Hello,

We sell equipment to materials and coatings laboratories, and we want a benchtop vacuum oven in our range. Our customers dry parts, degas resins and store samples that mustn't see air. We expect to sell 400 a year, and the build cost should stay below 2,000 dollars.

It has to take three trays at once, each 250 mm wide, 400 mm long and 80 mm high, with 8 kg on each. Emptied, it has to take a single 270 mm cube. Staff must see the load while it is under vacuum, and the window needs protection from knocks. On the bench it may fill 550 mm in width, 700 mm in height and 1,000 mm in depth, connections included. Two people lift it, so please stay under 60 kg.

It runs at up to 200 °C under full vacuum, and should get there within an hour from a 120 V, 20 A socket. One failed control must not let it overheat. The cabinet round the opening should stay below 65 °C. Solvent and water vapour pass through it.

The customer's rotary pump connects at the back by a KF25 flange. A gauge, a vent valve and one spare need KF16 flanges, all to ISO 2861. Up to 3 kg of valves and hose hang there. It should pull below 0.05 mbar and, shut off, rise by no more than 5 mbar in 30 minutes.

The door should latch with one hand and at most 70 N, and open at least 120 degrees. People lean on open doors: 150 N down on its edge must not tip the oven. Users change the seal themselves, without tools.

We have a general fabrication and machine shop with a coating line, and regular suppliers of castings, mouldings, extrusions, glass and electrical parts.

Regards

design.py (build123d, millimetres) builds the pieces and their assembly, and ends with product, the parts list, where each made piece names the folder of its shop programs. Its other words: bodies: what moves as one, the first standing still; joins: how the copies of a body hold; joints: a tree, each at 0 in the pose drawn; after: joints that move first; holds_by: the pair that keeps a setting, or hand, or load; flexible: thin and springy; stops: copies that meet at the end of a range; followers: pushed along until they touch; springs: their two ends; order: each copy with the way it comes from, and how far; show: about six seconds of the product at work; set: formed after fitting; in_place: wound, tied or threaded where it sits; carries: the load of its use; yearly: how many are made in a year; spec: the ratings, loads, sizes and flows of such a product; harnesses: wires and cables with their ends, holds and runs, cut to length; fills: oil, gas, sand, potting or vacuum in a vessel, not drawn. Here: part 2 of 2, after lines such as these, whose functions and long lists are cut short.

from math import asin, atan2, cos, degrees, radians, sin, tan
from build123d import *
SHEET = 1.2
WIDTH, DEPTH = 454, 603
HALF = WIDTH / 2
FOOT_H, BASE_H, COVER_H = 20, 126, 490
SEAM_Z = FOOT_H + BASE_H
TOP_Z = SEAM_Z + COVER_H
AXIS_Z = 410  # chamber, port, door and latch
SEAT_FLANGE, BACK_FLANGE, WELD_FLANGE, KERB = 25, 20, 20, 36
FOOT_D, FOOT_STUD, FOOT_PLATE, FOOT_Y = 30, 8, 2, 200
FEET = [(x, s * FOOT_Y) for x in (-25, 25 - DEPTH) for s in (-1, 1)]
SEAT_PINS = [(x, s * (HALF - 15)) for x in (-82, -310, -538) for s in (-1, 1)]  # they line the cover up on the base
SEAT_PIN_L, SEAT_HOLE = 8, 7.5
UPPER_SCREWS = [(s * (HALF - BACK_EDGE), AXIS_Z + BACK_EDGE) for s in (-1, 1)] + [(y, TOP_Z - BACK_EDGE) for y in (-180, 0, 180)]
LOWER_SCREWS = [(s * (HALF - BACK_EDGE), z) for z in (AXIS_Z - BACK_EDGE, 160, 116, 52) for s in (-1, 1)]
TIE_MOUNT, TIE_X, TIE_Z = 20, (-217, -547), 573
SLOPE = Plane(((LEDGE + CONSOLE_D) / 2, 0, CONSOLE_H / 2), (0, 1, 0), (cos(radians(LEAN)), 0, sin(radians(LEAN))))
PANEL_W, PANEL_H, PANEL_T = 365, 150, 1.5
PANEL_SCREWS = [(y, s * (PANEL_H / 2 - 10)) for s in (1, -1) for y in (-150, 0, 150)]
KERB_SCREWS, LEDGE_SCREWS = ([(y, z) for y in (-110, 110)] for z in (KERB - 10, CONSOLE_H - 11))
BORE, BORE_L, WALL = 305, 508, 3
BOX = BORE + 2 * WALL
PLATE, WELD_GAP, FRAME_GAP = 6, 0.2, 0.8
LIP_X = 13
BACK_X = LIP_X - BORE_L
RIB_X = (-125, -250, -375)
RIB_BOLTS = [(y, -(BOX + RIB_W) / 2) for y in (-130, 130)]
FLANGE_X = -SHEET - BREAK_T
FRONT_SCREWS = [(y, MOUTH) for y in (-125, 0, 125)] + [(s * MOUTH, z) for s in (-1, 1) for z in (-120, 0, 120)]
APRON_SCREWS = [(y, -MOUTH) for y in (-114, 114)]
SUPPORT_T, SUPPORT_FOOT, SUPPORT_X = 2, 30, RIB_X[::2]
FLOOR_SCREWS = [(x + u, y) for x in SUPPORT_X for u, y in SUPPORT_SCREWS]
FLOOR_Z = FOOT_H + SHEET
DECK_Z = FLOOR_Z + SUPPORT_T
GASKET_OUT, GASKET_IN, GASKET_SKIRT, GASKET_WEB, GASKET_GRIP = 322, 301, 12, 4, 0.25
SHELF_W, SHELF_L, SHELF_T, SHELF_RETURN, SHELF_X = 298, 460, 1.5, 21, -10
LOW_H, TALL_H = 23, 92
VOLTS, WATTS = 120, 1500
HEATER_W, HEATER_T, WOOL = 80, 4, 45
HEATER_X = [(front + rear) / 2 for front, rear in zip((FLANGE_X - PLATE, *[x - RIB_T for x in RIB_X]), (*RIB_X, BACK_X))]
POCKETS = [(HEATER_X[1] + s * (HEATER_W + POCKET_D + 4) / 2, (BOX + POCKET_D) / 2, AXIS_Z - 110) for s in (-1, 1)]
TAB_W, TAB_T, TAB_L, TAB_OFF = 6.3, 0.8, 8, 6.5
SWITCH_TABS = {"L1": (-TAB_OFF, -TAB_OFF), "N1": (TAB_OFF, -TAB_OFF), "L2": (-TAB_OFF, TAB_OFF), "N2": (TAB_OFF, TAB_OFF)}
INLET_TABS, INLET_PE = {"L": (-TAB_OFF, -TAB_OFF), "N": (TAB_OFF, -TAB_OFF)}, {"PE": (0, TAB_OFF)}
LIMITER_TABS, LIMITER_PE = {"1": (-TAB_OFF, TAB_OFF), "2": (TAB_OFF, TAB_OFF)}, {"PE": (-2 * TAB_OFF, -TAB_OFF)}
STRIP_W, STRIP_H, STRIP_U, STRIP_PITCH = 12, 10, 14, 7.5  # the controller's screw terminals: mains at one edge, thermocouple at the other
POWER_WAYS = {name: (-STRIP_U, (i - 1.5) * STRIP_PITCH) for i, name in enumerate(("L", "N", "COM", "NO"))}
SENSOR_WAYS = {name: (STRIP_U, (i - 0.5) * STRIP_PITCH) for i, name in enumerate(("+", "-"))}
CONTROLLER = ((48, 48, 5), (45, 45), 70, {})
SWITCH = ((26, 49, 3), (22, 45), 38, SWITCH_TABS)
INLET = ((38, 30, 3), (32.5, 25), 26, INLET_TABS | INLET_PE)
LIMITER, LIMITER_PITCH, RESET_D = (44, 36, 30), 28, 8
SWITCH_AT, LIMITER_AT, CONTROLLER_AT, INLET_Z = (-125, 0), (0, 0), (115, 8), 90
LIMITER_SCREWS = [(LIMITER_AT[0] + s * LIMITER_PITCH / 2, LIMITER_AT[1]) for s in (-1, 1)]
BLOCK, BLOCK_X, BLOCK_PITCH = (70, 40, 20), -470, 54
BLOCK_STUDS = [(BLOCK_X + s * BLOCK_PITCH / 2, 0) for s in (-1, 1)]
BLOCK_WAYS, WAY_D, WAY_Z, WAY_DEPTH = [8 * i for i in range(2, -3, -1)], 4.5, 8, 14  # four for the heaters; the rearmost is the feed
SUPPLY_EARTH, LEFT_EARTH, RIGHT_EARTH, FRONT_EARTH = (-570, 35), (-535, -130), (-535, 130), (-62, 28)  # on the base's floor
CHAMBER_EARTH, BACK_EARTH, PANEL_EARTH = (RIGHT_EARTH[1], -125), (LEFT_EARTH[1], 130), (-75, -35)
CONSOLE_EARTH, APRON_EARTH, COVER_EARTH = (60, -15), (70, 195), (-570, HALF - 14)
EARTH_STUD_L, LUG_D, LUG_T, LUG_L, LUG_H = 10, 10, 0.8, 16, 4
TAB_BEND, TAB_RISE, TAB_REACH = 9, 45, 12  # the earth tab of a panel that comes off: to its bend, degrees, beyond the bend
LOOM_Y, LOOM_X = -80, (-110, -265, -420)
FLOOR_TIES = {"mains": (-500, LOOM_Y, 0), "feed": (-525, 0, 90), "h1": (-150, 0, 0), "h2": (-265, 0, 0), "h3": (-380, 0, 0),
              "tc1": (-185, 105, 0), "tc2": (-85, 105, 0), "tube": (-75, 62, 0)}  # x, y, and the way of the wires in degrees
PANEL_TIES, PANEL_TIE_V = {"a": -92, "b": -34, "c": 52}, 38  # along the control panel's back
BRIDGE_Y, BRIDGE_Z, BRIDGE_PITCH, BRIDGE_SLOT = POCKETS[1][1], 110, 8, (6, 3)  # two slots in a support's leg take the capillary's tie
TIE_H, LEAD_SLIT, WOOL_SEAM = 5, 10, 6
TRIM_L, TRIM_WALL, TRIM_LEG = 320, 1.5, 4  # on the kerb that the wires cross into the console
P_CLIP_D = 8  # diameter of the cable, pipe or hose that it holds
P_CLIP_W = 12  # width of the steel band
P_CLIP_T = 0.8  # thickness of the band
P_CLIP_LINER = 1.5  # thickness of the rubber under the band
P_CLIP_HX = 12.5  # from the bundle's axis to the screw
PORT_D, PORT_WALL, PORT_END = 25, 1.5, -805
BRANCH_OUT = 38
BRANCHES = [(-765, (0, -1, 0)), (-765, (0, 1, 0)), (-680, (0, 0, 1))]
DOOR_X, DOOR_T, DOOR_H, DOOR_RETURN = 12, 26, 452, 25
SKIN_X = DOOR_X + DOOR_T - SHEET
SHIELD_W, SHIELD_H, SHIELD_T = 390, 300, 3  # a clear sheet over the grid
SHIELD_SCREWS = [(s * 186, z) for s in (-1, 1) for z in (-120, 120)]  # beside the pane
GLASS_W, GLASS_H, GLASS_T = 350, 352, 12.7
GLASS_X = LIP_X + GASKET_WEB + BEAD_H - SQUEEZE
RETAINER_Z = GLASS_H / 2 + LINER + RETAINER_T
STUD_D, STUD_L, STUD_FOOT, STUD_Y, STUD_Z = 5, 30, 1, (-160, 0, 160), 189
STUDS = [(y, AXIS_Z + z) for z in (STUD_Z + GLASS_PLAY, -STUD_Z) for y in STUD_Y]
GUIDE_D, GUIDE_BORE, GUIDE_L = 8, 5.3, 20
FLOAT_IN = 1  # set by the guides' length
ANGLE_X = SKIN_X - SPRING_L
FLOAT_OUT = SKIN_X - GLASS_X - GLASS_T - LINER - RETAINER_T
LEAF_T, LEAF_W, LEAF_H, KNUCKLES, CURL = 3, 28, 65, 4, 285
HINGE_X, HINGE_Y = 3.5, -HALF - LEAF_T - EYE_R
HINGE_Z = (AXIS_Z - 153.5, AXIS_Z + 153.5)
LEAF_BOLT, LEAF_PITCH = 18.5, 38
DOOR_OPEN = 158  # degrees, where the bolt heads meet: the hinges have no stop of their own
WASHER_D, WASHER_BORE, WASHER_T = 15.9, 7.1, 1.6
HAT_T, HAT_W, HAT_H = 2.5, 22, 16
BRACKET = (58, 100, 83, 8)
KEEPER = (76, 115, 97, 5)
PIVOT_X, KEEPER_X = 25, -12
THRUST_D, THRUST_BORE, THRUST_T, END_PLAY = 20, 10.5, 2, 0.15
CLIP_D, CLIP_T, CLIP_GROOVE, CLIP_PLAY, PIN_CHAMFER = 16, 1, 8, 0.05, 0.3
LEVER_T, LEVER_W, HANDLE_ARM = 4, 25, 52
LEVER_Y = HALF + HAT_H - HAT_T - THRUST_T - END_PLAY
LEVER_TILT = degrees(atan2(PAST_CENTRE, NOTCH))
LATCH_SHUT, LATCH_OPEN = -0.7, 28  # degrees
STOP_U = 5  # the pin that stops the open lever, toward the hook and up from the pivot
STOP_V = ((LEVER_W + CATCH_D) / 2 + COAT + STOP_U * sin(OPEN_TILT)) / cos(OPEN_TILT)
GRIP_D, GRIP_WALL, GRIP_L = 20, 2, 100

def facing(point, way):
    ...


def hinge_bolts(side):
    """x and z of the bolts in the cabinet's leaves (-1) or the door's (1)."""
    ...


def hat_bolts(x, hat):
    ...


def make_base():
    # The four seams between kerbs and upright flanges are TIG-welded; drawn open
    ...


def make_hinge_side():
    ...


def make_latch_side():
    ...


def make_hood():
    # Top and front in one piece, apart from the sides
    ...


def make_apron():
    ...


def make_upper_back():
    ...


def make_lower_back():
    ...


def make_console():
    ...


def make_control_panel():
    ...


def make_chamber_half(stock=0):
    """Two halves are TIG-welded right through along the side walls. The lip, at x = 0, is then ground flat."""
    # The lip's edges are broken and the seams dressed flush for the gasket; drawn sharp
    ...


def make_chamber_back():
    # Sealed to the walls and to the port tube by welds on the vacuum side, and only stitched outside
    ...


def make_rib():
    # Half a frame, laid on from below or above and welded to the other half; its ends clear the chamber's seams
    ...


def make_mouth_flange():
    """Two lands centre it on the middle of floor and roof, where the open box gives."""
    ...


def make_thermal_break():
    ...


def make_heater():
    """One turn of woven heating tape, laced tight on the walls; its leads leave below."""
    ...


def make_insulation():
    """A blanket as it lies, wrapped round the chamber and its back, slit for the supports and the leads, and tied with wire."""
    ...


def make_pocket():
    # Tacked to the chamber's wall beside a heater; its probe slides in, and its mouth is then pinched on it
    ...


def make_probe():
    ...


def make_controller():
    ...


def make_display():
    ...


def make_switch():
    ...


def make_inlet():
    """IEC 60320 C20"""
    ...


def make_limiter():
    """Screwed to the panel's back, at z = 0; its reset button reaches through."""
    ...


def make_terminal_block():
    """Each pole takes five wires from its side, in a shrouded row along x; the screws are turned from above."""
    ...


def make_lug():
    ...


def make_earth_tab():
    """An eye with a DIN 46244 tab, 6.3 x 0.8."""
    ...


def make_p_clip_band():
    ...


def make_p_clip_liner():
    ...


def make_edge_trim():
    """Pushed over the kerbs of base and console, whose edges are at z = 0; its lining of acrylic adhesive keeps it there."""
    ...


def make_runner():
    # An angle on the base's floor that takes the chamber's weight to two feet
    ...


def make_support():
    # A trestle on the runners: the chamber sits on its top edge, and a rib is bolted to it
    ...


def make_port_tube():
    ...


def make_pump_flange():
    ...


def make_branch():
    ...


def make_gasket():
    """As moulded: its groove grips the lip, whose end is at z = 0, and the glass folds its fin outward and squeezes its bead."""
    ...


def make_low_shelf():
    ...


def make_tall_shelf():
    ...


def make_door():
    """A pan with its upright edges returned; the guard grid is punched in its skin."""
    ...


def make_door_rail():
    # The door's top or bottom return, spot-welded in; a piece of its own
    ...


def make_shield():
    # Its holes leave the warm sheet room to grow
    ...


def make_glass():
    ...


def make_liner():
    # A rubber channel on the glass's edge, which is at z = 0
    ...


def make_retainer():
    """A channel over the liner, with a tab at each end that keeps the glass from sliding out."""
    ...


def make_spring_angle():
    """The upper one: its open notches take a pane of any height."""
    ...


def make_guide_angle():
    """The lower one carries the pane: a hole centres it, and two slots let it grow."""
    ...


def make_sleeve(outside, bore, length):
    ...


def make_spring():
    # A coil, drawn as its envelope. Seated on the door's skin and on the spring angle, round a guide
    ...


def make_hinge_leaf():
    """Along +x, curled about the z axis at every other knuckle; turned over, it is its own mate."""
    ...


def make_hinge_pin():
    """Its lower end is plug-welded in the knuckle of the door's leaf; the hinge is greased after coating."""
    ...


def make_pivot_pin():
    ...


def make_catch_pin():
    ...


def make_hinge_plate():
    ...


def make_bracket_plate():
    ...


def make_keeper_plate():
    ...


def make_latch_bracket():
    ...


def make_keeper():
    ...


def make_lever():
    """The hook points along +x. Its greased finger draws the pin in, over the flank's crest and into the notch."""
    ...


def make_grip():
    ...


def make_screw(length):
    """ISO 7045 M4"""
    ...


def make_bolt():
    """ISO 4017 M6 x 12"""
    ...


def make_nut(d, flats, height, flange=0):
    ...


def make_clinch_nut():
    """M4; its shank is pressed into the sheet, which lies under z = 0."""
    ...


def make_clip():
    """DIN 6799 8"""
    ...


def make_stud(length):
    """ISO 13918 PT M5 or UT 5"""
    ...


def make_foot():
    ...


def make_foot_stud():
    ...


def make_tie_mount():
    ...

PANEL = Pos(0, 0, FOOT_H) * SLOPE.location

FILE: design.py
AT_SWITCH, AT_CONTROLLER, AT_LIMITER = PANEL * Pos(*SWITCH_AT, PANEL_T), PANEL * Pos(*CONTROLLER_AT, PANEL_T), PANEL * Pos(LIMITER_AT)
AT_INLET = Plane((-DEPTH - SHEET, 0, INLET_Z), (0, -1, 0), (-1, 0, 0)).location
AT_BLOCK = Pos(BLOCK_X, 0, FLOOR_Z)
AT_P_CLIPS = [Pos(x, LOOM_Y, FLOOR_Z + WASHER_T) * Rot(0, 0, -90) for x in LOOM_X]
AT_CLIP_STUDS = [at * Pos(P_CLIP_HX, 0, -WASHER_T) for at in AT_P_CLIPS]
AT_TIES = {name: Pos(x, y, FLOOR_Z) * Rot(0, 0, turn) for name, (x, y, turn) in FLOOR_TIES.items()}
AT_TIES |= {name: PANEL * Pos(u, PANEL_TIE_V) * Rot(180, 0, 0) for name, u in PANEL_TIES.items()}

# Earth studs: the piece that each is welded to, its place, and what lies under its nut: a ring lug or a tab along +x, and a second one along -x
EARTHS = {
    "supply": ("Base-1", Pos(*SUPPLY_EARTH, FLOOR_Z) * Rot(0, 0, 90), ["lug"]),
    "left": ("Base-1", Pos(*LEFT_EARTH, FLOOR_Z), ["lug"]),
    "right": ("Base-1", Pos(*RIGHT_EARTH, FLOOR_Z), ["lug", "lug"]),
    "front": ("Base-1", Pos(*FRONT_EARTH, FLOOR_Z), ["lug", "lug"]),
    "console": ("Console-1", Pos(*CONSOLE_EARTH, FLOOR_Z) * Rot(0, 0, 90), ["lug", "lug"]),
    "apron": ("Apron-1", Plane((-SHEET, *APRON_EARTH), (0, -1, 0), (-1, 0, 0)).location, ["lug"]),
    "chamber": ("Chamber back-1", Plane((BACK_X - PLATE, CHAMBER_EARTH[0], AXIS_Z + CHAMBER_EARTH[1]), (0, 0, -1), (-1, 0, 0)).location, ["lug"]),
    "cover": ("Latch side-1", Pos(*COVER_EARTH, SEAM_Z + SHEET) * Rot(0, 0, -90), ["tab"]),
    "back": ("Lower back-1", Plane((-DEPTH, *BACK_EARTH), (0, 0, -1), (1, 0, 0)).location, ["tab"]),
    "panel": ("Control panel-1", PANEL * Pos(PANEL_EARTH) * Rot(0, 180, 0), ["tab", "lug"]),
}
AT_EARTHS = [at for _, at, _ in EARTHS.values()]
AT_LUGS, AT_TABS = ({(name, i): at * Pos(0, 0, WASHER_T + i * LUG_T) * Rot(0, 0, 180 * i)
                     for name, (_, at, stack) in EARTHS.items() for i, item in enumerate(stack) if item == kind} for kind in ("lug", "tab"))

if __name__ == "__main__":
    X, Y, Z = Vector(1, 0, 0), Vector(0, 1, 0), Vector(0, 0, 1)
    half, rib, support, branch, tall_shelf = make_chamber_half(), make_rib(), make_support(), make_branch(), make_tall_shelf()
    liner, retainer, spring = make_liner(), make_retainer(), make_spring()
    stud, earth_stud, guide, lock_nut = make_stud(STUD_L), make_stud(EARTH_STUD_L), make_sleeve(GUIDE_D, GUIDE_BORE, GUIDE_L), make_nut(STUD_D, 8, 5, 11.8)
    leaf, hinge_pin, hinge_plate, catch_pin = make_hinge_leaf(), make_hinge_pin(), make_hinge_plate(), make_catch_pin()
    foot, foot_stud, foot_nut, seat_pin = make_foot(), make_foot_stud(), make_nut(8, 13, 6.8), make_stud(SEAT_PIN_L)
    screw, long_screw, clinch_nut, bolt, runner = make_screw(8), make_screw(20), make_clinch_nut(), make_bolt(), make_runner()
    washer, tie_mount, door_rail = make_sleeve(WASHER_D, WASHER_BORE, WASHER_T), make_tie_mount(), make_door_rail()
    heater, pocket, probe, lug, thrust = make_heater(), make_pocket(), make_probe(), make_lug(), make_sleeve(THRUST_D, THRUST_BORE, THRUST_T)
    earth_tab, p_clip, p_clip_liner = make_earth_tab(), make_p_clip_band(), make_p_clip_liner()
    p_clip_legs = 2 * P_CLIP_T + 0.2

    def station(x):
        return Plane.YZ.offset(x).location * Pos(0, AXIS_Z)

    def flank(x, y, z):
        return Plane((x, y, z), -X if y > 0 else X, Y if y > 0 else -Y).location

    axis = Pos(0, 0, AXIS_Z)
    ends = [axis, axis * Rot(180, 0, 0)]
    shelf = Pos(SHELF_X, 0, AXIS_Z - BORE / 2)
    lever = flank(PIVOT_X, LEVER_Y, AXIS_Z) * Rot(0, 0, -LEVER_TILT)
    seats = [flank(x, -HALF - LEAF_T, z) for s in (-1, 1) for x, z in hinge_bolts(s)]
    seats += [flank(x, HALF + HAT_T, z) for x, z in hat_bolts(KEEPER_X, KEEPER) + hat_bolts(PIVOT_X, BRACKET)]
    seats += [station(x + SUPPORT_T) * Pos(p) for x in SUPPORT_X for p in RIB_BOLTS]
    console_heads = [facing((-SHEET, y, FOOT_H + z), -X) for y, z in KERB_SCREWS + LEDGE_SCREWS]
    panel_heads = [PANEL * Pos(u, v, PANEL_T) for u, v in PANEL_SCREWS]
    floor_heads = [facing((x, y, FOOT_H), -Z) for x, y in FLOOR_SCREWS]
    back_heads = [facing((-DEPTH - SHEET, y, z), -X) for y, z in UPPER_SCREWS + LOWER_SCREWS]
    shield_heads = [station(DOOR_X + DOOR_T + SHIELD_T) * Pos(p) for p in SHIELD_SCREWS]
    grips = [(console_heads, 2 * SHEET), (panel_heads, PANEL_T + SHEET), (floor_heads, SHEET + 2 * SUPPORT_T), (back_heads, 2 * SHEET),
             (shield_heads, SHIELD_T + SHEET)]

    assembly = Compound(children=[
        Pos(0, 0, FOOT_H) * make_base(),  # Base-1
        *[Pos(x, y, FOOT_H) * foot for x, y in FEET],  # Foot
        *[Pos(x, y, FOOT_H) * foot_stud for x, y in FEET],  # Foot stud
        *[Pos(-DEPTH / 2, 0, FLOOR_Z) * Rot(0, 0, turn) * Pos(DEPTH / 2, 0) * runner for turn in (0, 180)],  # Runner
        *[Pos(x, y, DECK_Z) * foot_nut for x, y in FEET],  # Foot nut
        Pos(0, 0, FOOT_H) * make_console(),  # Console-1
        *[head * screw for head in console_heads],  # Console screw
        PANEL * make_control_panel(),  # Control panel-1
        *[head * screw for head in panel_heads],  # Panel screw
        *[Pos(x, 0, DECK_Z) * support for x in SUPPORT_X],  # Support
        *[head * screw for head in floor_heads],  # Floor screw
        *[end * Pos(LIP_X, 0, 0) * half for end in ends],  # Chamber half
        station(BACK_X) * make_chamber_back(),  # Chamber back-1
        *[station(x) * Rot(0, 0, turn) * rib for turn in (0, 180) for x in RIB_X],  # Rib
        station(FLANGE_X) * make_mouth_flange(),  # Mouth flange-1
        station(-SHEET) * make_thermal_break(),  # Thermal break-1
        Pos(BACK_X, 0, AXIS_Z) * make_port_tube(),  # Port tube-1
        facing((PORT_END, 0, AXIS_Z), -X) * make_pump_flange(),  # Pump flange-1
        *[Plane(Vector(x, 0, AXIS_Z) + Vector(way) * BRANCH_OUT, X, way).location * branch for x, way in BRANCHES],  # Branch
        *[station(x) * heater for x in HEATER_X],  # Heater
        axis * make_insulation(),  # Insulation-1
        *[Pos(p) * pocket for p in POCKETS],  # Pocket
        Pos(POCKETS[0]) * probe,  # Thermocouple-1
        Pos(POCKETS[1]) * probe,  # Limiter bulb-1
        AT_CONTROLLER * make_controller(),  # Controller-1
        AT_CONTROLLER * make_display(),  # Display-1
        AT_SWITCH * make_switch(),  # Switch-1
        AT_LIMITER * make_limiter(),  # Limiter-1
        *[PANEL * Pos(u, v, PANEL_T) * screw for u, v in LIMITER_SCREWS],  # Limiter screw
        AT_INLET * make_inlet(),  # Inlet-1
        AT_BLOCK * make_terminal_block(),  # Terminal block-1
        *[Pos(x, y, FLOOR_Z) * stud for x, y in BLOCK_STUDS],  # Block stud
        *[Pos(x, y, FLOOR_Z + BLOCK[2]) * lock_nut for x, y in BLOCK_STUDS],  # Block nut
        *[at * earth_stud for at in AT_EARTHS[:-1]],  # Earth stud
        AT_EARTHS[-1] * earth_stud,  # Panel stud-1
        *[at * washer for at in AT_EARTHS],  # Earth washer
        *[at * lug for at in AT_LUGS.values()],  # Earth lug
        *[at * earth_tab for at in AT_TABS.values()],  # Earth tab
        *[at * Pos(0, 0, WASHER_T + len(stack) * LUG_T) * lock_nut for _, at, stack in EARTHS.values()],  # Earth nut
        *[at * earth_stud for at in AT_CLIP_STUDS],  # Loom stud
        *[at * washer for at in AT_CLIP_STUDS],  # Loom washer
        *[at * p_clip for at in AT_P_CLIPS],  # P-clip
        *[at * p_clip_liner for at in AT_P_CLIPS],  # P-clip liner
        *[at * Pos(0, 0, WASHER_T + p_clip_legs) * lock_nut for at in AT_CLIP_STUDS],  # Loom nut
        Pos(0, 0, FOOT_H + KERB) * make_edge_trim(),  # Edge trim-1
        Pos(0, 0, TOP_Z) * make_hood(),  # Hood-1
        Pos(0, 0, SEAM_Z) * make_hinge_side(),  # Hinge side-1
        Pos(0, 0, SEAM_Z) * make_latch_side(),  # Latch side-1
        *[Pos(x, y, SEAM_Z) * seat_pin for x, y in SEAT_PINS],  # Seat pin
        Pos(0, 0, SEAM_Z) * make_apron(),  # Apron-1
        *[station(0) * Pos(p) * long_screw for p in FRONT_SCREWS + APRON_SCREWS],  # Front screw
        station(-DEPTH) * make_upper_back(),  # Upper back-1
        station(-DEPTH) * make_lower_back(),  # Lower back-1
        *[head * screw for head in back_heads],  # Back screw
        *[head * Pos(0, 0, -grip) * Rot(180, 0, 0) * clinch_nut for heads, grip in grips for head in heads],  # Clinch nut
        *[at * tie_mount for at in [flank(x, HALF, TIE_Z) for x in TIE_X] + [*AT_TIES.values()]],  # Tie mount
        station(LIP_X) * make_gasket(),  # Gasket-1
        shelf * make_low_shelf(),  # Low shelf-1
        *[shelf * Pos(0, 0, LOW_H + i * TALL_H) * tall_shelf for i in range(2)],  # Tall shelf
        Pos(DOOR_X, 0, AXIS_Z) * make_door(),  # Door-1
        *[end * Pos(DOOR_X, 0, DOOR_H / 2) * door_rail for end in ends],  # Door rail
        station(DOOR_X + DOOR_T) * make_shield(),  # Shield-1
        *[head * screw for head in shield_heads],  # Shield screw
        *[facing((SKIN_X, y, z), -X) * stud for y, z in STUDS],  # Stud
        *[facing((SKIN_X, y, z), -X) * spring for y, z in STUDS],  # Spring
        *[facing((SKIN_X - STUD_FOOT, y, z), -X) * guide for y, z in STUDS],  # Guide
        *[facing((SKIN_X - STUD_FOOT - GUIDE_L, y, z), -X) * lock_nut for y, z in STUDS],  # Lock nut
        Pos(GLASS_X, 0, AXIS_Z) * make_glass(),  # Glass-1
        *[end * Pos(GLASS_X, 0, GLASS_H / 2) * liner for end in ends],  # Liner
        *[end * Pos(GLASS_X, 0, GLASS_H / 2) * retainer for end in ends],  # Retainer
        ends[0] * Pos(ANGLE_X, 0, RETAINER_Z) * make_spring_angle(),  # Spring angle-1
        ends[1] * Pos(ANGLE_X, 0, RETAINER_Z) * make_guide_angle(),  # Guide angle-1
        *[Pos(HINGE_X, HINGE_Y, z) * Rot(0, turn, 0) * leaf for turn in (180, 0) for z in HINGE_Z],  # Hinge leaf
        *[Pos(HINGE_X, HINGE_Y, z) * hinge_pin for z in HINGE_Z],  # Hinge pin
        *[flank(HINGE_X + s * LEAF_BOLT, SHEET - HALF, z) * hinge_plate for s in (-1, 1) for z in HINGE_Z],  # Hinge plate
        flank(KEEPER_X, HALF - SHEET, AXIS_Z) * make_keeper_plate(),  # Keeper plate-1
        flank(KEEPER_X, HALF, AXIS_Z) * make_keeper(),  # Keeper-1
        flank(KEEPER_X, HALF + HAT_H, AXIS_Z) * Rot(180, 0, 0) * catch_pin,  # Catch pin-1
        flank(PIVOT_X, HALF - SHEET, AXIS_Z) * make_bracket_plate(),  # Bracket plate-1
        flank(PIVOT_X, HALF, AXIS_Z) * make_latch_bracket(),  # Latch bracket-1
        flank(PIVOT_X, HALF + HAT_H, AXIS_Z) * Rot(180, 0, 0) * make_pivot_pin(),  # Pivot pin-1
        flank(PIVOT_X - STOP_U, HALF + HAT_H, AXIS_Z + STOP_V) * Rot(180, 0, 0) * catch_pin,  # Catch pin-2
        lever * make_lever(),  # Lever-1
        lever * Pos(-HANDLE_ARM, 0, -LEVER_T - GRIP_L) * make_grip(),  # Grip-1
        *[lever * Pos(0, 0, z) * thrust for z in (END_PLAY, -LEVER_T - THRUST_T)],  # Thrust washer
        lever * Pos(0, 0, -LEVER_T - THRUST_T - CLIP_T) * make_clip(),  # Clip-1
        *[seat * washer for seat in seats],  # Washer
        *[seat * Pos(0, 0, WASHER_T) * bolt for seat in seats],  # Bolt
    ])


def copies(name, first, last=None):
    return [f"{name}-{i}" for i in (range(first, last + 1) if last else range(1, first + 1))]


def clinched(host):
    return [f"Clinch nut-{i + 1}" for i, name in enumerate(NUT_HOSTS) if name == host]


def put(names, way=(0, 0, 1), travel=30):
    return {"put": names.split(", ") if isinstance(names, str) else names, "from": way, "travel": travel}


def numbered(name, table, key, before=0):
    return f"{name}-{before + list(table).index(key) + 1}"


def earth_stud_of(name):
    return "Panel stud-1" if name == "panel" else numbered("Earth stud", EARTHS, name)


def mount_of(name):
    return numbered("Tie mount", AT_TIES, name, len(TIE_X))


def spot(at, *point):
    return list((at * Pos(point)).position)


def heading(at, *way):
    return list((at * Pos(way)).position - at.position)


def earthed(name):
    """The steps that build up one earth stud."""
    _, at, stack = EARTHS[name]
    eyes = [numbered(f"Earth {kind}", AT_TABS if kind == "tab" else AT_LUGS, (name, i)) for i, kind in enumerate(stack)]
    return [put(copy, heading(at, 0, 0, 1)) for copy in (numbered("Earth washer", EARTHS, name), *eyes, numbered("Earth nut", EARTHS, name))]


def terminals(on, by, at, depth, pins):
    """A group of terminals whose wires leave along -z of at, from that depth."""
    middle = sum((Vector(p) for p in pins.values()), Vector()) / len(pins)
    return {"on": on, "by": by, "at": spot(at, middle.X, middle.Y, -depth), "out": heading(at, 0, 0, -1),
            "pins": {name: spot(at, u, v, -depth) for name, (u, v) in pins.items()}}


def pole(side, ways):
    """Ways of the terminal block: live at -y, neutral at +y."""
    at = AT_BLOCK * Plane((0, 0, WAY_Z), (1, 0, 0), (0, -side, 0)).location
    return terminals("Terminal block-1", "ferrule", at, BLOCK[1] / 2, {str(way): (BLOCK_WAYS[way - 1], 0) for way in ways})


def ring(name, i=0):
    at = AT_LUGS[name, i]
    return {"on": earth_stud_of(name), "drawn": numbered("Earth lug", AT_LUGS, (name, i)), "by": "ring M5",
            "at": spot(at, LUG_L, 0, LUG_H / 2), "out": heading(at, 1, 0, 0)}


def push_on(name):
    """A latching receptacle on an earth tab."""
    at = AT_TABS[name, 0] * Pos(TAB_BEND, 0) * Rot(0, -TAB_RISE, 0)
    return {"on": numbered("Earth tab", AT_TABS, (name, 0)), "by": SPADE, "at": spot(at, TAB_REACH, 0, LUG_T / 2), "out": heading(at, 1, 0, 0)}


def lead(on, point, way=(0, 0, -1)):
    return {"on": on, "by": "lead", "at": list(point), "out": list(way)}


def ties(**bundles):
    """Cable ties on their mounts, each round a bundle so far across."""
    return {name: {"tie": mount_of(name), "at": spot(AT_TIES[name], 0, 0, TIE_H + d / 2), "along": heading(AT_TIES[name], 1, 0, 0)} for name, d in bundles.items()}


def behind(*points):
    """Points behind the control panel, as across, up and depth."""
    return [spot(PANEL, u, v, -depth) for u, v, depth in points]


def bond(name, after, start, way, end, wire="AWG14 green-yellow silicone 600 V"):
    """An earth lead."""
    pins = [next(iter(e.get("pins", "1"))) for e in (start, end)]
    return {"name": f"{name} earth", "after": after, "ends": {"a": start, "b": end}, "runs": [["a", *way, "b"]], "wires": [["PE", f"a.{pins[0]}", f"b.{pins[1]}", wire]]}


# Wiring. Live is black and, past the limiter, red; neutral is white. Push-on receptacles are fully insulated.
SPADE, PLUG = "spade 6.3", "Mega-Fit 2x2"
AMPS, CONTROL_AMPS = WATTS / VOLTS, 0.1
BLACK, RED, WHITE = (f"AWG14 {colour} silicone 600 V" for colour in ("black", "red", "white"))
PLUG_U = (PANEL_TIES["a"] + PANEL_TIES["b"]) / 2
PLUG_AT = spot(PANEL, PLUG_U, PANEL_TIE_V, -75)
CLEAR_Z = AXIS_Z - BOX / 2 - WOOL - 20  # leads drop straight out of the blanket to here
PROBE_ENDS = [(x, y, z - 10) for x, y, z in POCKETS]
LEG_X, TUBE_Y, TUBE_Z, COIL_X, COIL_R = SUPPORT_X[0] - 1.5, FLOOR_TIES["tube"][1], FLOOR_Z + TIE_H + 1.5, -45, 20
COIL = [[COIL_X + COIL_R * sin(radians(a)), TUBE_Y - a / 40, TUBE_Z + COIL_R * (1 - cos(radians(a)))] for a in range(0, 420, 30)]
HARNESSES = [
    # From the inlet to the panel's plug, whose sockets are on this side, and back to the terminal block; a loop at each end lets its panel come 150 off
    {"name": "Mains", "after": "Loom washer-3",
     "ends": {"inlet": terminals("Inlet-1", SPADE, AT_INLET, INLET[2] + TAB_L, INLET_TABS), "live": pole(-1, [5]), "neutral": pole(1, [5]),
              "plug": {"by": PLUG, "mates": "Panel.plug", "at": PLUG_AT, "out": heading(PANEL, 0, 0, -1), "row": [0, 1, 0], "after": "@panel"}},
     "holds": {**{f"c{i}": {"by": f"P-clip liner-{i}", "at": spot(at, 0, 0, P_CLIP_T + P_CLIP_LINER + P_CLIP_D / 2), "along": [1, 0, 0], "after": f"Loom nut-{i}"}
                  for i, at in enumerate(AT_P_CLIPS, 1)},
               **ties(mains=7, feed=4), "y": {"at": [-460, LOOM_Y, FLOOR_Z + 8], "along": [1, 0, 0]}},
     "runs": [{"via": ["plug", 300, [-75, -70, 95], [-100, -115, 100], [-65, -145, 75], [-45, -115, 45], [-70, LOOM_Y, 32], "c1", 155, "c2", 155, "c3", 40, "y", 40,
                       "mains", 260, [-550, -85, 38], [-560, -85, 75], [-530, -68, 100], [-505, -35, 95], [-522, 0, 85], "inlet"], "cover": "ties"},
              ["y", 66, [-480, -55, 29], "live"], ["y", 115, [-510, -50, 29], "feed", 95, [-512, 45, 29], [-492, 45, 29], "neutral"]],
     "wires": [["L", "inlet.L", "plug.1", BLACK, AMPS + CONTROL_AMPS], ["N", "inlet.N", "plug.2", WHITE, AMPS + CONTROL_AMPS],
               ["L heat", "plug.3", "live.5", RED, AMPS], ["N switched", "plug.4", "neutral.5", WHITE, AMPS]]},
    # Wired and tested on the bench: switch, limiter and the controller's relay in series. The controller's supply shares the switch's load receptacles
    {"name": "Panel", "after": "Controller-1",
     "ends": {"plug": {"by": PLUG, "mates": "Mains.plug", "at": PLUG_AT, "out": heading(PANEL, 0, 0, 1), "row": [0, 1, 0], "after": "@panel"},
              "switch": terminals("Switch-1", SPADE, AT_SWITCH, SWITCH[2] + TAB_L, SWITCH_TABS),
              "limiter": terminals("Limiter-1", SPADE, AT_LIMITER, LIMITER[2] + TAB_L, LIMITER_TABS),
              "controller": terminals("Controller-1", "ferrule", AT_CONTROLLER, CONTROLLER[2] + STRIP_H, POWER_WAYS)},
     "holds": {**ties(a=10, b=8, c=8), "y": {"at": spot(PANEL, PLUG_U, PANEL_TIE_V, -11), "along": [0, 1, 0]}},
     "runs": [{"via": ["switch", 140, *behind((-125, 18, 78), (-128, 40, 55), (-120, 38, 20)), "a", 29, "y", 29, "b", 86, "c", 170,
                       *behind((76, 38, 25), (80, 36, 85), (92, 22, 112)), "controller"], "cover": "ties"},
              ["y", 51, "plug"], ["b", 120, *behind((-10, 38, 25), (0, 36, 55), (0, 20, 70)), "limiter"]],
     "wires": [["L", "plug.1", "switch.L1", BLACK, AMPS + CONTROL_AMPS], ["N", "plug.2", "switch.N1", WHITE, AMPS + CONTROL_AMPS],
               ["L switched", "switch.L2", "limiter.1", BLACK, AMPS], ["L limited", "limiter.2", "controller.COM", RED, AMPS],
               ["L heat", "controller.NO", "plug.3", RED, AMPS], ["N switched", "switch.N2", "plug.4", WHITE, AMPS],
               ["L switched", "switch.L2", "controller.L", "AWG18 black silicone 600 V", CONTROL_AMPS],
               ["N switched", "switch.N2", "controller.N", "AWG18 white silicone 600 V", CONTROL_AMPS]]},
    # The tapes' own nickel-plated leads, for 450 C, cut to length at the block
    {"name": "Heaters", "after": "Bolt-16",
     "ends": {**{f"tape{i}": lead(f"Heater-{i}", (x, 0, AXIS_Z - BOX / 2 - HEATER_T)) for i, x in enumerate(HEATER_X, 1)},
              "live": pole(-1, range(1, 5)), "neutral": pole(1, range(1, 5))},
     "holds": {**ties(h1=5, h2=6, h3=7), "y": {"at": [-410, 0, FLOOR_Z + 9], "along": [1, 0, 0]}},
     "runs": [*[[f"tape{i}", length, [x, 0, CLEAR_Z], to] for i, (x, length, to) in enumerate(zip(HEATER_X, (260, 260, 255, 235), ("h1", "h2", "h3", "y")), 1)],
              {"via": ["h1", 115, "h2", 115, "h3", 30, "y"], "cover": "ties"},
              *[["y", 105, [-430, s * 35, 30], [-452, s * 52, 29], side] for s, side in ((-1, "live"), (1, "neutral"))]],
     "wires": [[net, f"tape{i}.{pin}", f"{side}.{i}", "AWG18 white mica glass braid 450 C", AMPS / len(HEATER_X)]
               for i in range(1, 5) for pin, net, side in ((1, "L heat", "live"), (2, "N switched", "neutral"))]},
    # The probe's own lead, clamped bare under the controller's screws
    {"name": "Thermocouple", "after": "Bolt-16",
     "ends": {"probe": lead("Thermocouple-1", PROBE_ENDS[0]), "controller": terminals("Controller-1", "screw", AT_CONTROLLER, CONTROLLER[2] + STRIP_H, SENSOR_WAYS)},
     "holds": ties(tc1=3, tc2=3),
     "runs": [["probe", 315, [*POCKETS[0][:2], CLEAR_Z], [-232, 120, 65], "tc1", 100, "tc2", 260,
               [-45, 110, 32], [-30, 145, 45], [-60, 165, 62], [-75, 138, 68], [-45, 129, 70], "controller"]],
     "cables": [{"kind": "2x0.22 type K thermocouple cable, yellow glass braid", "d": 3, "from": "probe", "to": "controller",
                 "cores": [["K+", "1", "+", "yellow", 0], ["K-", "2", "-", "red", 0]]}]},

    # The limiter's own capillary, in glass sleeving; its spare length is one open turn that gives when the panel comes off
    {"name": "Capillary", "after": "Limiter bulb-1",
     "ends": {"bulb": lead("Limiter bulb-1", PROBE_ENDS[1]), "limiter": lead("Limiter-1", spot(AT_LIMITER, LIMITER[0] / 2, 0, -LIMITER[2] / 2), (0, 1, 0))},
     "holds": {"leg": {"tie": "Support-1", "at": [LEG_X, BRIDGE_Y, BRIDGE_Z], "along": [0, 0, 1]}, **ties(tube=3)},
     "runs": [{"via": ["bulb", 184, [*POCKETS[1][:2], CLEAR_Z], [LEG_X, BRIDGE_Y, BRIDGE_Z + 30], "leg", 268,
                       [LEG_X, BRIDGE_Y, 85], [-157, BRIDGE_Y, 60], [-157, TUBE_Y, 60], [-157, TUBE_Y, TUBE_Z], "tube", 298,
                       *COIL, [-6, 52, 70], *behind((50, 0, LIMITER[2] / 2)), "limiter"], "cover": "white sleeve", "dressed": True}],
     "cables": [{"kind": "soft copper capillary", "d": 1.5, "from": "bulb", "to": "limiter"}]},
    # The inlet's earth has a stud of its own, and is the last wire to come taut; the base carries it on to the other studs
    bond("Supply", "Earth lug-1", ring("supply"), [250, [-562, 85, 42], [-530, 80, 85], [-505, 42, 105], [-522, 3, 98]],
         terminals("Inlet-1", SPADE, AT_INLET, INLET[2] + TAB_L, INLET_PE)),
    bond("Back", "Earth lug-2", ring("left"), [240, [-485, -130, 50], [-495, -130, 100], [-540, -130, 105], [-568, -130, 95]], push_on("back")),
    bond("Chamber", "Earth lug-4", ring("right"), [260, [-497, 130, 55], [-504, 130, CLEAR_Z]], ring("chamber"), "AWG14 green-yellow mica glass braid 450 C"),
    bond("Cover", "Earth lug-4", ring("right", 1), [210, [-572, 138, 60], [-570, 150, 150], [-570, 172, 182]], {**push_on("cover"), "after": "@cover"}),
    bond("Console", "Earth lug-8", ring("front"), [155, [-25, 28, 42], [0, 28, 66], [35, 28, 50], [56, 20, 28]], ring("console")),
    bond("Apron", "Earth lug-9", ring("front", 1), [245, [-100, 28, 55], [-80, 28, 135], [-25, 32, 188]], ring("apron")),
    bond("Panel", "Earth lug-8", ring("console", 1), [230, [55, -80, 25], [45, -150, 28], [35, -165, 45], [42, -130, 52]], push_on("panel")),
    bond("Limiter", "Limiter screw-2", ring("panel", 1), [115, *behind((-42, -33, 16), (-44, -18, 50), (-28, -8, 66))],
         terminals("Limiter-1", SPADE, AT_LIMITER, LIMITER[2] + TAB_L, LIMITER_PE)),
]

BLUE, STEEL, MILD, STAINLESS = "#1560b8 paint", "steel DC01", "mild steel S235", "stainless steel 304"
ALUMINIUM, GALVANISED, BOARD = "aluminium 5052-H32", "galvanised steel DX51D", "ceramic fibre board"
MADE = [
    (STEEL, BLUE, "Base, Console, Hood, Hinge side, Latch side, Apron, Upper back, Lower back, Door, Door rail"),
    (MILD, BLUE, "Keeper, Latch bracket, Lever, Grip, Hinge leaf, Hinge plate, Keeper plate, Bracket plate, Catch pin, Pivot pin"),
    (STAINLESS, "stainless", "Chamber half, Chamber back, Rib, Mouth flange, Port tube, Pump flange, Branch, Retainer, Spring angle, Guide angle, Spring, Hinge pin"),
    (ALUMINIUM, "aluminium", "Low shelf, Tall shelf"),
    (ALUMINIUM, "#cfcab8 paint", "Control panel"),
    (GALVANISED, "zinc steel", "Support, Runner"),
    ("rubber FKM", "black rubber", "Gasket"),
    ("silicone", "black rubber", "Liner"),
    ("PC", "clear", "Shield"),
    (BOARD, "white", "Thermal break"),
]
FOOT = "rubber foot with stud 30 x 20, M8 x 20, 39 kg"
P_CLIP = f"P-clip {P_CLIP_D} mm, band {P_CLIP_W} wide, rubber-lined steel, M5"
LIMIT = "capillary temperature limiter, manual reset, thermal cut-out at 230 C, 16 A, bulb 5 x 75, tube 750"
CONTROL = f"panel temperature controller 48 x 48 with thermostat output, {VOLTS} V, hybrid relay 15 A, type K input, screw terminals"
PANE = ["Glass-1", *copies("Liner", 2), *copies("Retainer", 2), "Spring angle-1", "Guide angle-1"]
CHAMBER = [*copies("Chamber half", 2), "Chamber back-1", "Port tube-1", "Pump flange-1", *copies("Branch", 3)]
BASE_STUDS = [*copies("Block stud", 2), *copies("Loom stud", 3), *copies("Seat pin", 6)]
MOUNT_HOSTS = ["Latch side-1"] * len(TIE_X) + ["Base-1"] * len(FLOOR_TIES) + ["Control panel-1"] * len(PANEL_TIES)
SIDES = ["Hinge side-1", "Latch side-1"]
NUT_HOSTS = ["Console-1"] * 10 + ["Support-1"] * 2 + ["Support-2"] * 2 + SIDES + ["Hood-1"] * 3 + SIDES * 2 + ["Base-1"] * 4 + ["Door-1"] * 4
FRONT, REAR, LEFT, RIGHT, ABOVE, BELOW = (1, 0, 0), (-1, 0, 0), (0, -1, 0), (0, 1, 0), (0, 0, 1), (0, 0, -1)
OUT, IN = tuple(SLOPE.z_dir), tuple(-SLOPE.z_dir)

product = {
    "name": "Benchtop vacuum oven",
    "yearly": 400,
    "pieces": {
        **{name: {"folder": name.lower().replace(" ", "_"), "material": material, "finish": finish}
           for material, finish, names in MADE for name in names.split(", ")},
        "Pocket": {"folder": "pocket", "material": STAINLESS, "finish": "stainless", "set": True},
        **{f"{name} screw": {"bought": "ISO7045 M4x8", "finish": "stainless"} for name in ("Console", "Panel", "Limiter", "Floor", "Back", "Shield")},
        "Front screw": {"bought": "ISO7045 M4x20", "finish": "stainless"},
        "Seat pin": {"bought": f"weld pin {STUD_D} x {SEAT_PIN_L}, ISO 13918 UT, A2", "material": STAINLESS, "finish": "stainless"},
        "Clinch nut": {"bought": "CLINCH M4"},
        "Bolt": {"bought": "ISO4017 M6x12", "finish": "dark grey steel"},
        "Washer": {"bought": "flat washer 1/4 SAE, 7.1 x 15.9 x 1.6", "material": MILD, "finish": "dark grey steel"},
        **{f"{name} washer": {"bought": "flat washer 1/4 SAE, 7.1 x 15.9 x 1.6, A2", "material": STAINLESS, "finish": "stainless"} for name in ("Earth", "Loom")},
        "Thrust washer": {"bought": "ptfe washer M10, 10.5 x 20 x 2", "material": "PTFE", "finish": "white plastic"},
        "Clip": {"bought": "DIN6799 8"},
        **{f"{name} nut": {"bought": "serrated flange nut M5, A2, DIN 6923", "material": STAINLESS, "finish": "stainless",
                           "threads": [{"male": False, "d": STUD_D, "pitch": 0.8, "from": [0, 0, 0], "to": [0, 0, 5]}]} for name in ("Lock", "Block", "Earth", "Loom")},
        **{name: {"bought": f"weld stud M5 x {length}, ISO 13918 PT, {material}", "material": material, "finish": "stainless",
                  "threads": [{"male": True, "d": STUD_D, "pitch": 0.8, "from": [0, 0, STUD_FOOT], "to": [0, 0, length]}]}
           for name, length, material in (("Stud", STUD_L, STAINLESS), ("Block stud", STUD_L, STAINLESS), ("Loom stud", EARTH_STUD_L, STAINLESS),
                                          ("Earth stud", EARTH_STUD_L, STAINLESS), ("Panel stud", EARTH_STUD_L, ALUMINIUM))},
        "Guide": {"bought": f"round spacer M5 x {GUIDE_L}, bore {GUIDE_BORE}, outside {GUIDE_D}, nickel-plated brass", "material": "brass C360", "finish": "nickel"},
        "Heater": {"bought": f"woven glass-fibre heating tape {HEATER_W} x 1220, {VOLTS} V {WATTS // len(HEATER_X)} W, 450 C, leads 700", "material": "glass cloth",
                   "finish": "#d8d2c0 cloth", "grams": 300},
        "Insulation": {"bought": f"glass wool blanket {WOOL} thick, faced with glass cloth, 64 kg/m3, 450 C", "material": "glass wool", "finish": "#d9c98a felt", "grams": 2300},
        "Thermocouple": {"bought": "thermocouple probe, type K, 5 x 75, glass-braided lead 750, 400 C", "material": STAINLESS, "finish": "stainless", "grams": 11},
        "Limiter": {"bought": LIMIT, "material": "zinc steel", "finish": "zinc steel", "grams": 70,
                    "threads": [{"male": False, "d": 4, "pitch": 0.7, "from": [s * LIMITER_PITCH / 2, 0, 0], "to": [s * LIMITER_PITCH / 2, 0, -10]} for s in (-1, 1)]},
        "Limiter bulb": {"bought": LIMIT, "material": "copper", "finish": "copper", "grams": 16},
        "Controller": {"bought": CONTROL, "material": "PC V0", "finish": "black plastic", "grams": 150},
        "Display": {"bought": CONTROL, "material": "PC V0", "finish": "red, lit", "grams": 1},
        "Switch": {"bought": f"rocker switch with circuit breaker as fuse, 2-pole, 15 A, {VOLTS} V, snap-in", "material": "PA6 V0", "finish": "black plastic", "grams": 35},
        "Inlet": {"bought": "IEC appliance inlet C20, 16 A, snap-in, 1.2 mm panel", "material": "PA6 V0", "finish": "black plastic", "grams": 18},
        "Terminal block": {"bought": "ceramic terminal block, 2 poles of 5 ways, 4 mm2, 32 A", "material": "steatite", "finish": "white", "grams": 120},
        "Earth lug": {"bought": "ring terminal M5, bare, nickel-plated, 1.5 to 2.5 mm2", "material": "copper", "finish": "nickel"},
        "Earth tab": {"bought": f"earth tab 6.3 x 0.8 with M5 eye, angled {TAB_RISE} degrees, tinned brass", "material": "brass C260", "finish": "tin"},
        "P-clip": {"bought": P_CLIP, "material": "zinc steel", "finish": "zinc steel", "grams": 4.9},
        "P-clip liner": {"bought": P_CLIP, "material": "rubber", "finish": "black rubber", "grams": 0.9, "flexible": True},
        "Edge trim": {"bought": f"self-adhesive edge trim, U section for 2 to 3 mm, EPDM, {TRIM_L} long", "material": "rubber EPDM", "finish": "black rubber"},
        "Foot": {"bought": FOOT, "material": "rubber", "finish": "black rubber", "grams": 13},
        "Foot stud": {"bought": FOOT, "material": "zinc steel", "finish": "zinc steel", "grams": 16,
                      "threads": [{"male": True, "d": FOOT_STUD, "pitch": 1.25, "from": [0, 0, 0], "to": [0, 0, 20]}]},
        "Foot nut": {"bought": "ISO4032 M8"},
        "Glass": {"bought": f"tempered glass pane {GLASS_W} x {GLASS_H} x {GLASS_T}, flat within 0.5, ground edges", "material": "glass", "finish": "clear"},
        "Tie mount": {"bought": "adhesive cable-tie mount 20 x 20", "material": "PA6", "finish": "#ddd5a0 plastic"},
    },
    "bodies": {
        "cabinet": ["Base-1"],
        "door": ["Door-1", "Shield-1", *copies("Shield screw", 4), *clinched("Door-1"),
                 *copies("Door rail", 2), *copies("Stud", 6), *copies("Guide", 6), *copies("Spring", 6), *copies("Lock nut", 6),
                 *copies("Hinge leaf", 3, 4), *copies("Hinge pin", 2), *copies("Hinge plate", 3, 4),
                 "Bracket plate-1", "Latch bracket-1", "Pivot pin-1", "Catch pin-2", *copies("Thrust washer", 2), "Clip-1",
                 *[c for name in ("Washer", "Bolt") for c in copies(name, 5, 8) + copies(name, 11, 12)]],
        "pane": PANE,
        "lever": ["Lever-1", "Grip-1"],
    },
    "joins": [
        # TIG seams of the chamber: unbroken where they seal, stitches on the rear faces of flange and ribs; no bead is drawn
        ["Chamber half-1", "Chamber half-2", "weld"],
        *[[half, other, "weld"] for half in copies("Chamber half", 2) for other in ("Chamber back-1", "Mouth flange-1")],
        *[[f"Rib-{i}", f"Chamber half-{1 + (i > 3)}", "weld"] for i in range(1, 7)], *[[f"Rib-{i}", f"Rib-{i + 3}", "weld"] for i in (1, 2, 3)],
        *[[pocket, "Chamber half-1", "weld"] for pocket in copies("Pocket", 2)],
        *[["Port tube-1", other, "weld"] for other in ["Chamber back-1", "Pump flange-1", *copies("Branch", 3)]],
        # TIG seams of the latch
        ["Catch pin-1", "Keeper-1", "weld"], *[[pin, "Latch bracket-1", "weld"] for pin in ("Pivot pin-1", "Catch pin-2")], ["Grip-1", "Lever-1", "weld"],
        # tacks, stud welds and spot welds
        *[["Hood-1", side, "weld"] for side in SIDES],
        *[[stud, "Base-1", "weld"] for stud in BASE_STUDS],
        *[[earth_stud_of(name), host, "weld"] for name, (host, _, _) in EARTHS.items()],
        *[[plate, "Hinge side-1", "weld"] for plate in copies("Hinge plate", 2)], ["Keeper plate-1", "Latch side-1", "weld"],
        *[[other, "Door-1", "weld"] for other in [*copies("Hinge plate", 3, 4), "Bracket plate-1", *copies("Stud", 6), *copies("Door rail", 2)]],
        ["Spring angle-1", "Retainer-1", "weld"], ["Guide angle-1", "Retainer-2", "weld"],
        *[[f"Liner-{i}", other, "glue"] for i in (1, 2) for other in ("Glass-1", f"Retainer-{i}")],  # silicone adhesive, drawn with no bond line
        *[[f"Hinge pin-{i}", f"Hinge leaf-{i + 2}", "weld"] for i in (1, 2)],
        *[["Gasket-1", half, "press"] for half in copies("Chamber half", 2)],
        *[[f"Clinch nut-{i + 1}", host, "press"] for i, host in enumerate(NUT_HOSTS)],
        *[[f"Tie mount-{i + 1}", host, "glue"] for i, host in enumerate(MOUNT_HOSTS)],
        *[["Edge trim-1", kerb, "glue"] for kerb in ("Base-1", "Console-1")],
        ["Thermocouple-1", "Pocket-1", "crimp"], ["Limiter bulb-1", "Pocket-2", "crimp"],
        ["Display-1", "Controller-1", "glue"], ["Controller-1", "Control panel-1", "snap"], ["Switch-1", "Control panel-1", "snap"], ["Inlet-1", "Lower back-1", "snap"],
        ["Low shelf-1", "Chamber half-1", "rests"], ["Tall shelf-1", "Low shelf-1", "rests"], ["Tall shelf-2", "Tall shelf-1", "rests"],
    ],
    "joints": [
        {"name": "door", "type": "hinge", "on": "cabinet", "moves": "door", "at": [HINGE_X, HINGE_Y, AXIS_Z], "axis": BELOW, "range": [0, DOOR_OPEN],
         "after": {"latch": LATCH_OPEN}, "holds_by": "hand"},
        # Shut, the springs hold the hook on its pin, past the crest; off the pin, the grip's weight swings the lever open
        {"name": "latch", "type": "hinge", "on": "door", "moves": "lever", "at": [PIVOT_X, LEVER_Y, AXIS_Z], "axis": RIGHT, "range": [LATCH_SHUT, LATCH_OPEN],
         "holds_by": ["Catch pin-1", "Lever-1"]},
        {"name": "float", "type": "slide", "on": "door", "moves": "pane", "at": [GLASS_X, 0, AXIS_Z], "axis": FRONT, "range": [-FLOAT_IN, FLOAT_OUT]},
    ],
    "stops": [
        {"joint": "door", "at": DOOR_OPEN, "between": ["Bolt-1", "Bolt-5"]},
        {"joint": "latch", "at": LATCH_SHUT, "between": ["Lever-1", "Catch pin-1"]},
        {"joint": "latch", "at": LATCH_OPEN, "between": ["Lever-1", "Catch pin-2"]},
        {"joint": "float", "at": -FLOAT_IN, "between": ["Spring angle-1", "Lock nut-1"]},
        {"joint": "float", "at": FLOAT_OUT, "between": ["Retainer-1", "Door-1"]},
    ],
    "followers": [{"joint": "float", "between": ["Glass-1", "Gasket-1"], "toward": -1}],
    "springs": [{"copy": f"Spring-{i + 1}", "from": ["door", [SKIN_X, y, z]], "to": ["pane", [ANGLE_X, y, z]]} for i, (y, z) in enumerate(STUDS)],
    "harnesses": HARNESSES,
    "order": [
        put("Base-1"), put(BASE_STUDS + copies("Earth stud", 4)), put(clinched("Base-1"), FRONT, 10),
        *[{"put": [f"Runner-{i}"], "path": [[0, y, 0], [0, 0, 150]]} for i, y in ((1, -30), (2, 30))],
        *[put([f"Foot-{i}", f"Foot stud-{i}"], BELOW) for i in range(1, 5)],
        *[{"put": [f"Foot nut-{i + 1}"], "path": [[0, 0, 25], [0, -y / 4, 0], [0, 0, 120]]} for i, (_, y) in enumerate(FEET)],
        put("Terminal block-1", ABOVE, 40), put(copies("Block nut", 2)), put([mount_of(name) for name in FLOOR_TIES]),
        # the clips are opened, slipped over the mains loom and set on their studs with it
        put(copies("Loom washer", 3)), *[put([f"P-clip-{i}", f"P-clip liner-{i}"]) for i in (1, 2, 3)], put(copies("Loom nut", 3)),
        *earthed("supply"), *earthed("left"),
        {"group": "console", "steps": [
            put("Console-1"), put(earth_stud_of("console")),
            *[{"put": copies("Clinch nut", first, last), "path": [list(6 * way), [0, 0, rise], [-120, 0, 0]]} for first, last, way, rise in (
                (1, 2, Vector(FRONT), 50), (3, 4, Vector(FRONT), -50), (5, 7, -SLOPE.z_dir, -20), (8, 10, -SLOPE.z_dir, 50))]]},
        {"group": "apron", "steps": [put("Apron-1"), put(earth_stud_of("apron"), REAR)]},
        put("@console", FRONT), put("@apron"), {"put": copies("Console screw", 4), "path": [[-40, 0, 0], [0, 0, 250]]},
        put("Edge trim-1", ABOVE, 10), *earthed("front"), *earthed("console"), *earthed("apron"),
        *[step for name in copies("Support", 2) for step in (
            {"group": name.lower(), "steps": [put(name), put(clinched(name), ABOVE, 10)]}, put(f"@{name.lower()}", ABOVE, 150))],
        put(copies("Floor screw", 4), BELOW),
        {"group": "chamber", "steps": [
            put("Chamber half-1"), put("Chamber half-2"), put(copies("Rib", 3), BELOW, 200), put(copies("Rib", 4, 6), ABOVE, 200),
            put("Mouth flange-1", FRONT, 40), put(copies("Pocket", 2), RIGHT),
            {"group": "back", "steps": [put("Port tube-1"), put("Pump flange-1", REAR), *[put([f"Branch-{i + 1}"], way) for i, (_, way) in enumerate(BRANCHES)],
                                        put("Chamber back-1", FRONT), put(earth_stud_of("chamber"), REAR)]},
            put("@back", REAR), *earthed("chamber"), put("Thermal break-1", FRONT),
            {"put": copies("Heater", 4), "in_place": "wound"}, put("Thermocouple-1", BELOW, 80)]},
        put("@chamber", ABOVE, 100), put(copies("Washer", 13, 16), FRONT, 15), put(copies("Bolt", 13, 16), FRONT, 15), *earthed("right"),
        {"group": "panel", "steps": [
            put("Control panel-1"), put("Panel stud-1", IN), *earthed("panel"), put([mount_of(name) for name in PANEL_TIES], IN), put("Limiter-1", IN),
            put(copies("Limiter screw", 2), OUT), put("Switch-1", OUT, 60), put("Controller-1, Display-1", OUT, 90)]},
        # the limiter's bulb hangs on its capillary: it is passed in through the console ahead of the panel, and goes into its pocket from below
        put("@panel", OUT, 90), put(copies("Panel screw", 6), OUT), put("Limiter bulb-1", BELOW, 80),
        {"put": ["Insulation-1"], "in_place": "wound"},
        {"group": "cover", "steps": [
            put("Hinge side-1"), put(clinched("Hinge side-1"), FRONT, 10), put(copies("Hinge plate", 2), RIGHT),
            {"group": "latch side", "steps": [put("Latch side-1"), put(clinched("Latch side-1"), FRONT, 10), put("Keeper plate-1", LEFT),
                                              put(earth_stud_of("cover")), *earthed("cover")]},
            {"group": "hood", "steps": [put("Hood-1"), put(clinched("Hood-1"), FRONT, 10)]},
            put("@hood"), put("@latch side", RIGHT)]},
        put("@cover", ABOVE, 500), put(copies("Front screw", 11), FRONT),
        {"group": "lower back", "steps": [put("Lower back-1"), put(earth_stud_of("back"), FRONT), *earthed("back"), put("Inlet-1", REAR, 40)]},
        put("@lower back", REAR, 40), put("Upper back-1", ABOVE, 30), put(copies("Back screw", 13), REAR),
        put(copies("Tie mount", 2), RIGHT),
        *[put([shelf], FRONT, 500) for shelf in ("Low shelf-1", "Tall shelf-1", "Tall shelf-2")], put("Gasket-1", FRONT),
        {"group": "door", "steps": [
            put("Door-1"), put(clinched("Door-1"), REAR), put(copies("Hinge plate", 3, 4), RIGHT), put("Bracket plate-1", LEFT), put(copies("Stud", 6), REAR),
            put(copies("Door rail", 2), REAR), put(copies("Guide", 6), REAR), put(copies("Spring", 6), REAR),
            {"group": "pane", "steps": [
                put("Glass-1"), put("Liner-1", ABOVE), put("Liner-2", BELOW),
                {"group": "top retainer", "steps": [put("Retainer-1"), put("Spring angle-1", ABOVE)]}, put("@top retainer", ABOVE),
                {"group": "bottom retainer", "steps": [put("Retainer-2"), put("Guide angle-1", BELOW)]}, put("@bottom retainer", BELOW)]},
            put("@pane", REAR), put(copies("Lock nut", 6), REAR),
            put("Shield-1", FRONT), put(copies("Shield screw", 4), FRONT)]},
        put("@door", FRONT),
        *[step for i in (1, 2) for step in (
            {"group": f"hinge {i}", "steps": [put(f"Hinge leaf-{i}"), put(f"Hinge leaf-{i + 2}", FRONT), put(f"Hinge pin-{i}", ABOVE, 70)]},
            put(f"@hinge {i}", LEFT))],
        put(copies("Washer", 8), LEFT), put(copies("Bolt", 8), LEFT),
        {"group": "latch", "steps": [
            put("Latch bracket-1"), put("Pivot pin-1, Catch pin-2", LEFT),
            {"group": "lever", "steps": [put("Lever-1"), put("Grip-1", LEFT)]},
            put("Thrust washer-1", LEFT), put("@lever", LEFT), put("Thrust washer-2", LEFT), put("Clip-1", FRONT)]},
        put("@latch", RIGHT, 120), put(copies("Washer", 11, 12), RIGHT), put(copies("Bolt", 11, 12), RIGHT),
        {"group": "keeper", "steps": [put("Keeper-1"), put("Catch pin-1", LEFT)]},
        put("@keeper", RIGHT), put(copies("Washer", 9, 10), RIGHT), put(copies("Bolt", 9, 10), RIGHT),
    ],
    "show": [{"move": {"latch": LATCH_OPEN}, "seconds": 0.6}, {"move": {"door": 120}, "seconds": 2},
             {"move": {"door": 0}, "seconds": 2}, {"move": {"latch": 0}, "seconds": 0.6}, {"light": True, "seconds": 1}],
    "carries": [{"on": ["Tall shelf-2"], "newtons": 100}],
    "fills": [{"in": "Chamber half-1", "of": "vacuum", "litres": 47}],
    "spec": {
        "size": [895, 480, 636], "grams": 67000,
        "mates": [["Pump flange-1", "KF25 flange", [PORT_END, 0, AXIS_Z], REAR],
                  *[[f"Branch-{i + 1}", "KF16 flange", list(Vector(x, 0, AXIS_Z) + Vector(way) * BRANCH_OUT), way] for i, (x, way) in enumerate(BRANCHES)]],
        "volts": VOLTS, "watts": WATTS, "hot": {heater: 230 for heater in copies("Heater", 4)},
        "vacuum": CHAMBER, "mbar": 0.05, "bake_c": 200, "range_c": [15, 200],
        "wetted": [*CHAMBER, "Gasket-1", "Glass-1", "Low shelf-1", *copies("Tall shelf", 2)], "meets": ["air", "nitrogen", "water vapour"],
        "flows": [{"of": "air", "bar": -1, "in": [-50, 0, AXIS_Z], "out": [PORT_END + 4, 0, AXIS_Z], "bore": 20},
                  # the chamber holds no overpressure: the glass lifts on its springs and lets it out
                  {"of": "air", "bar": 0.02, "in": [0, 0, AXIS_Z + BORE / 3], "out": [GLASS_X - 5, 0, AXIS_Z + GASKET_OUT / 2 + 3],
                   "open": {"float": FLOAT_OUT}, "shut": {"float": 0}}],
        "loads": [{"in": "Chamber half-1", "bar": -1}, {"joint": "latch", "newtons": 70}],
    },
}
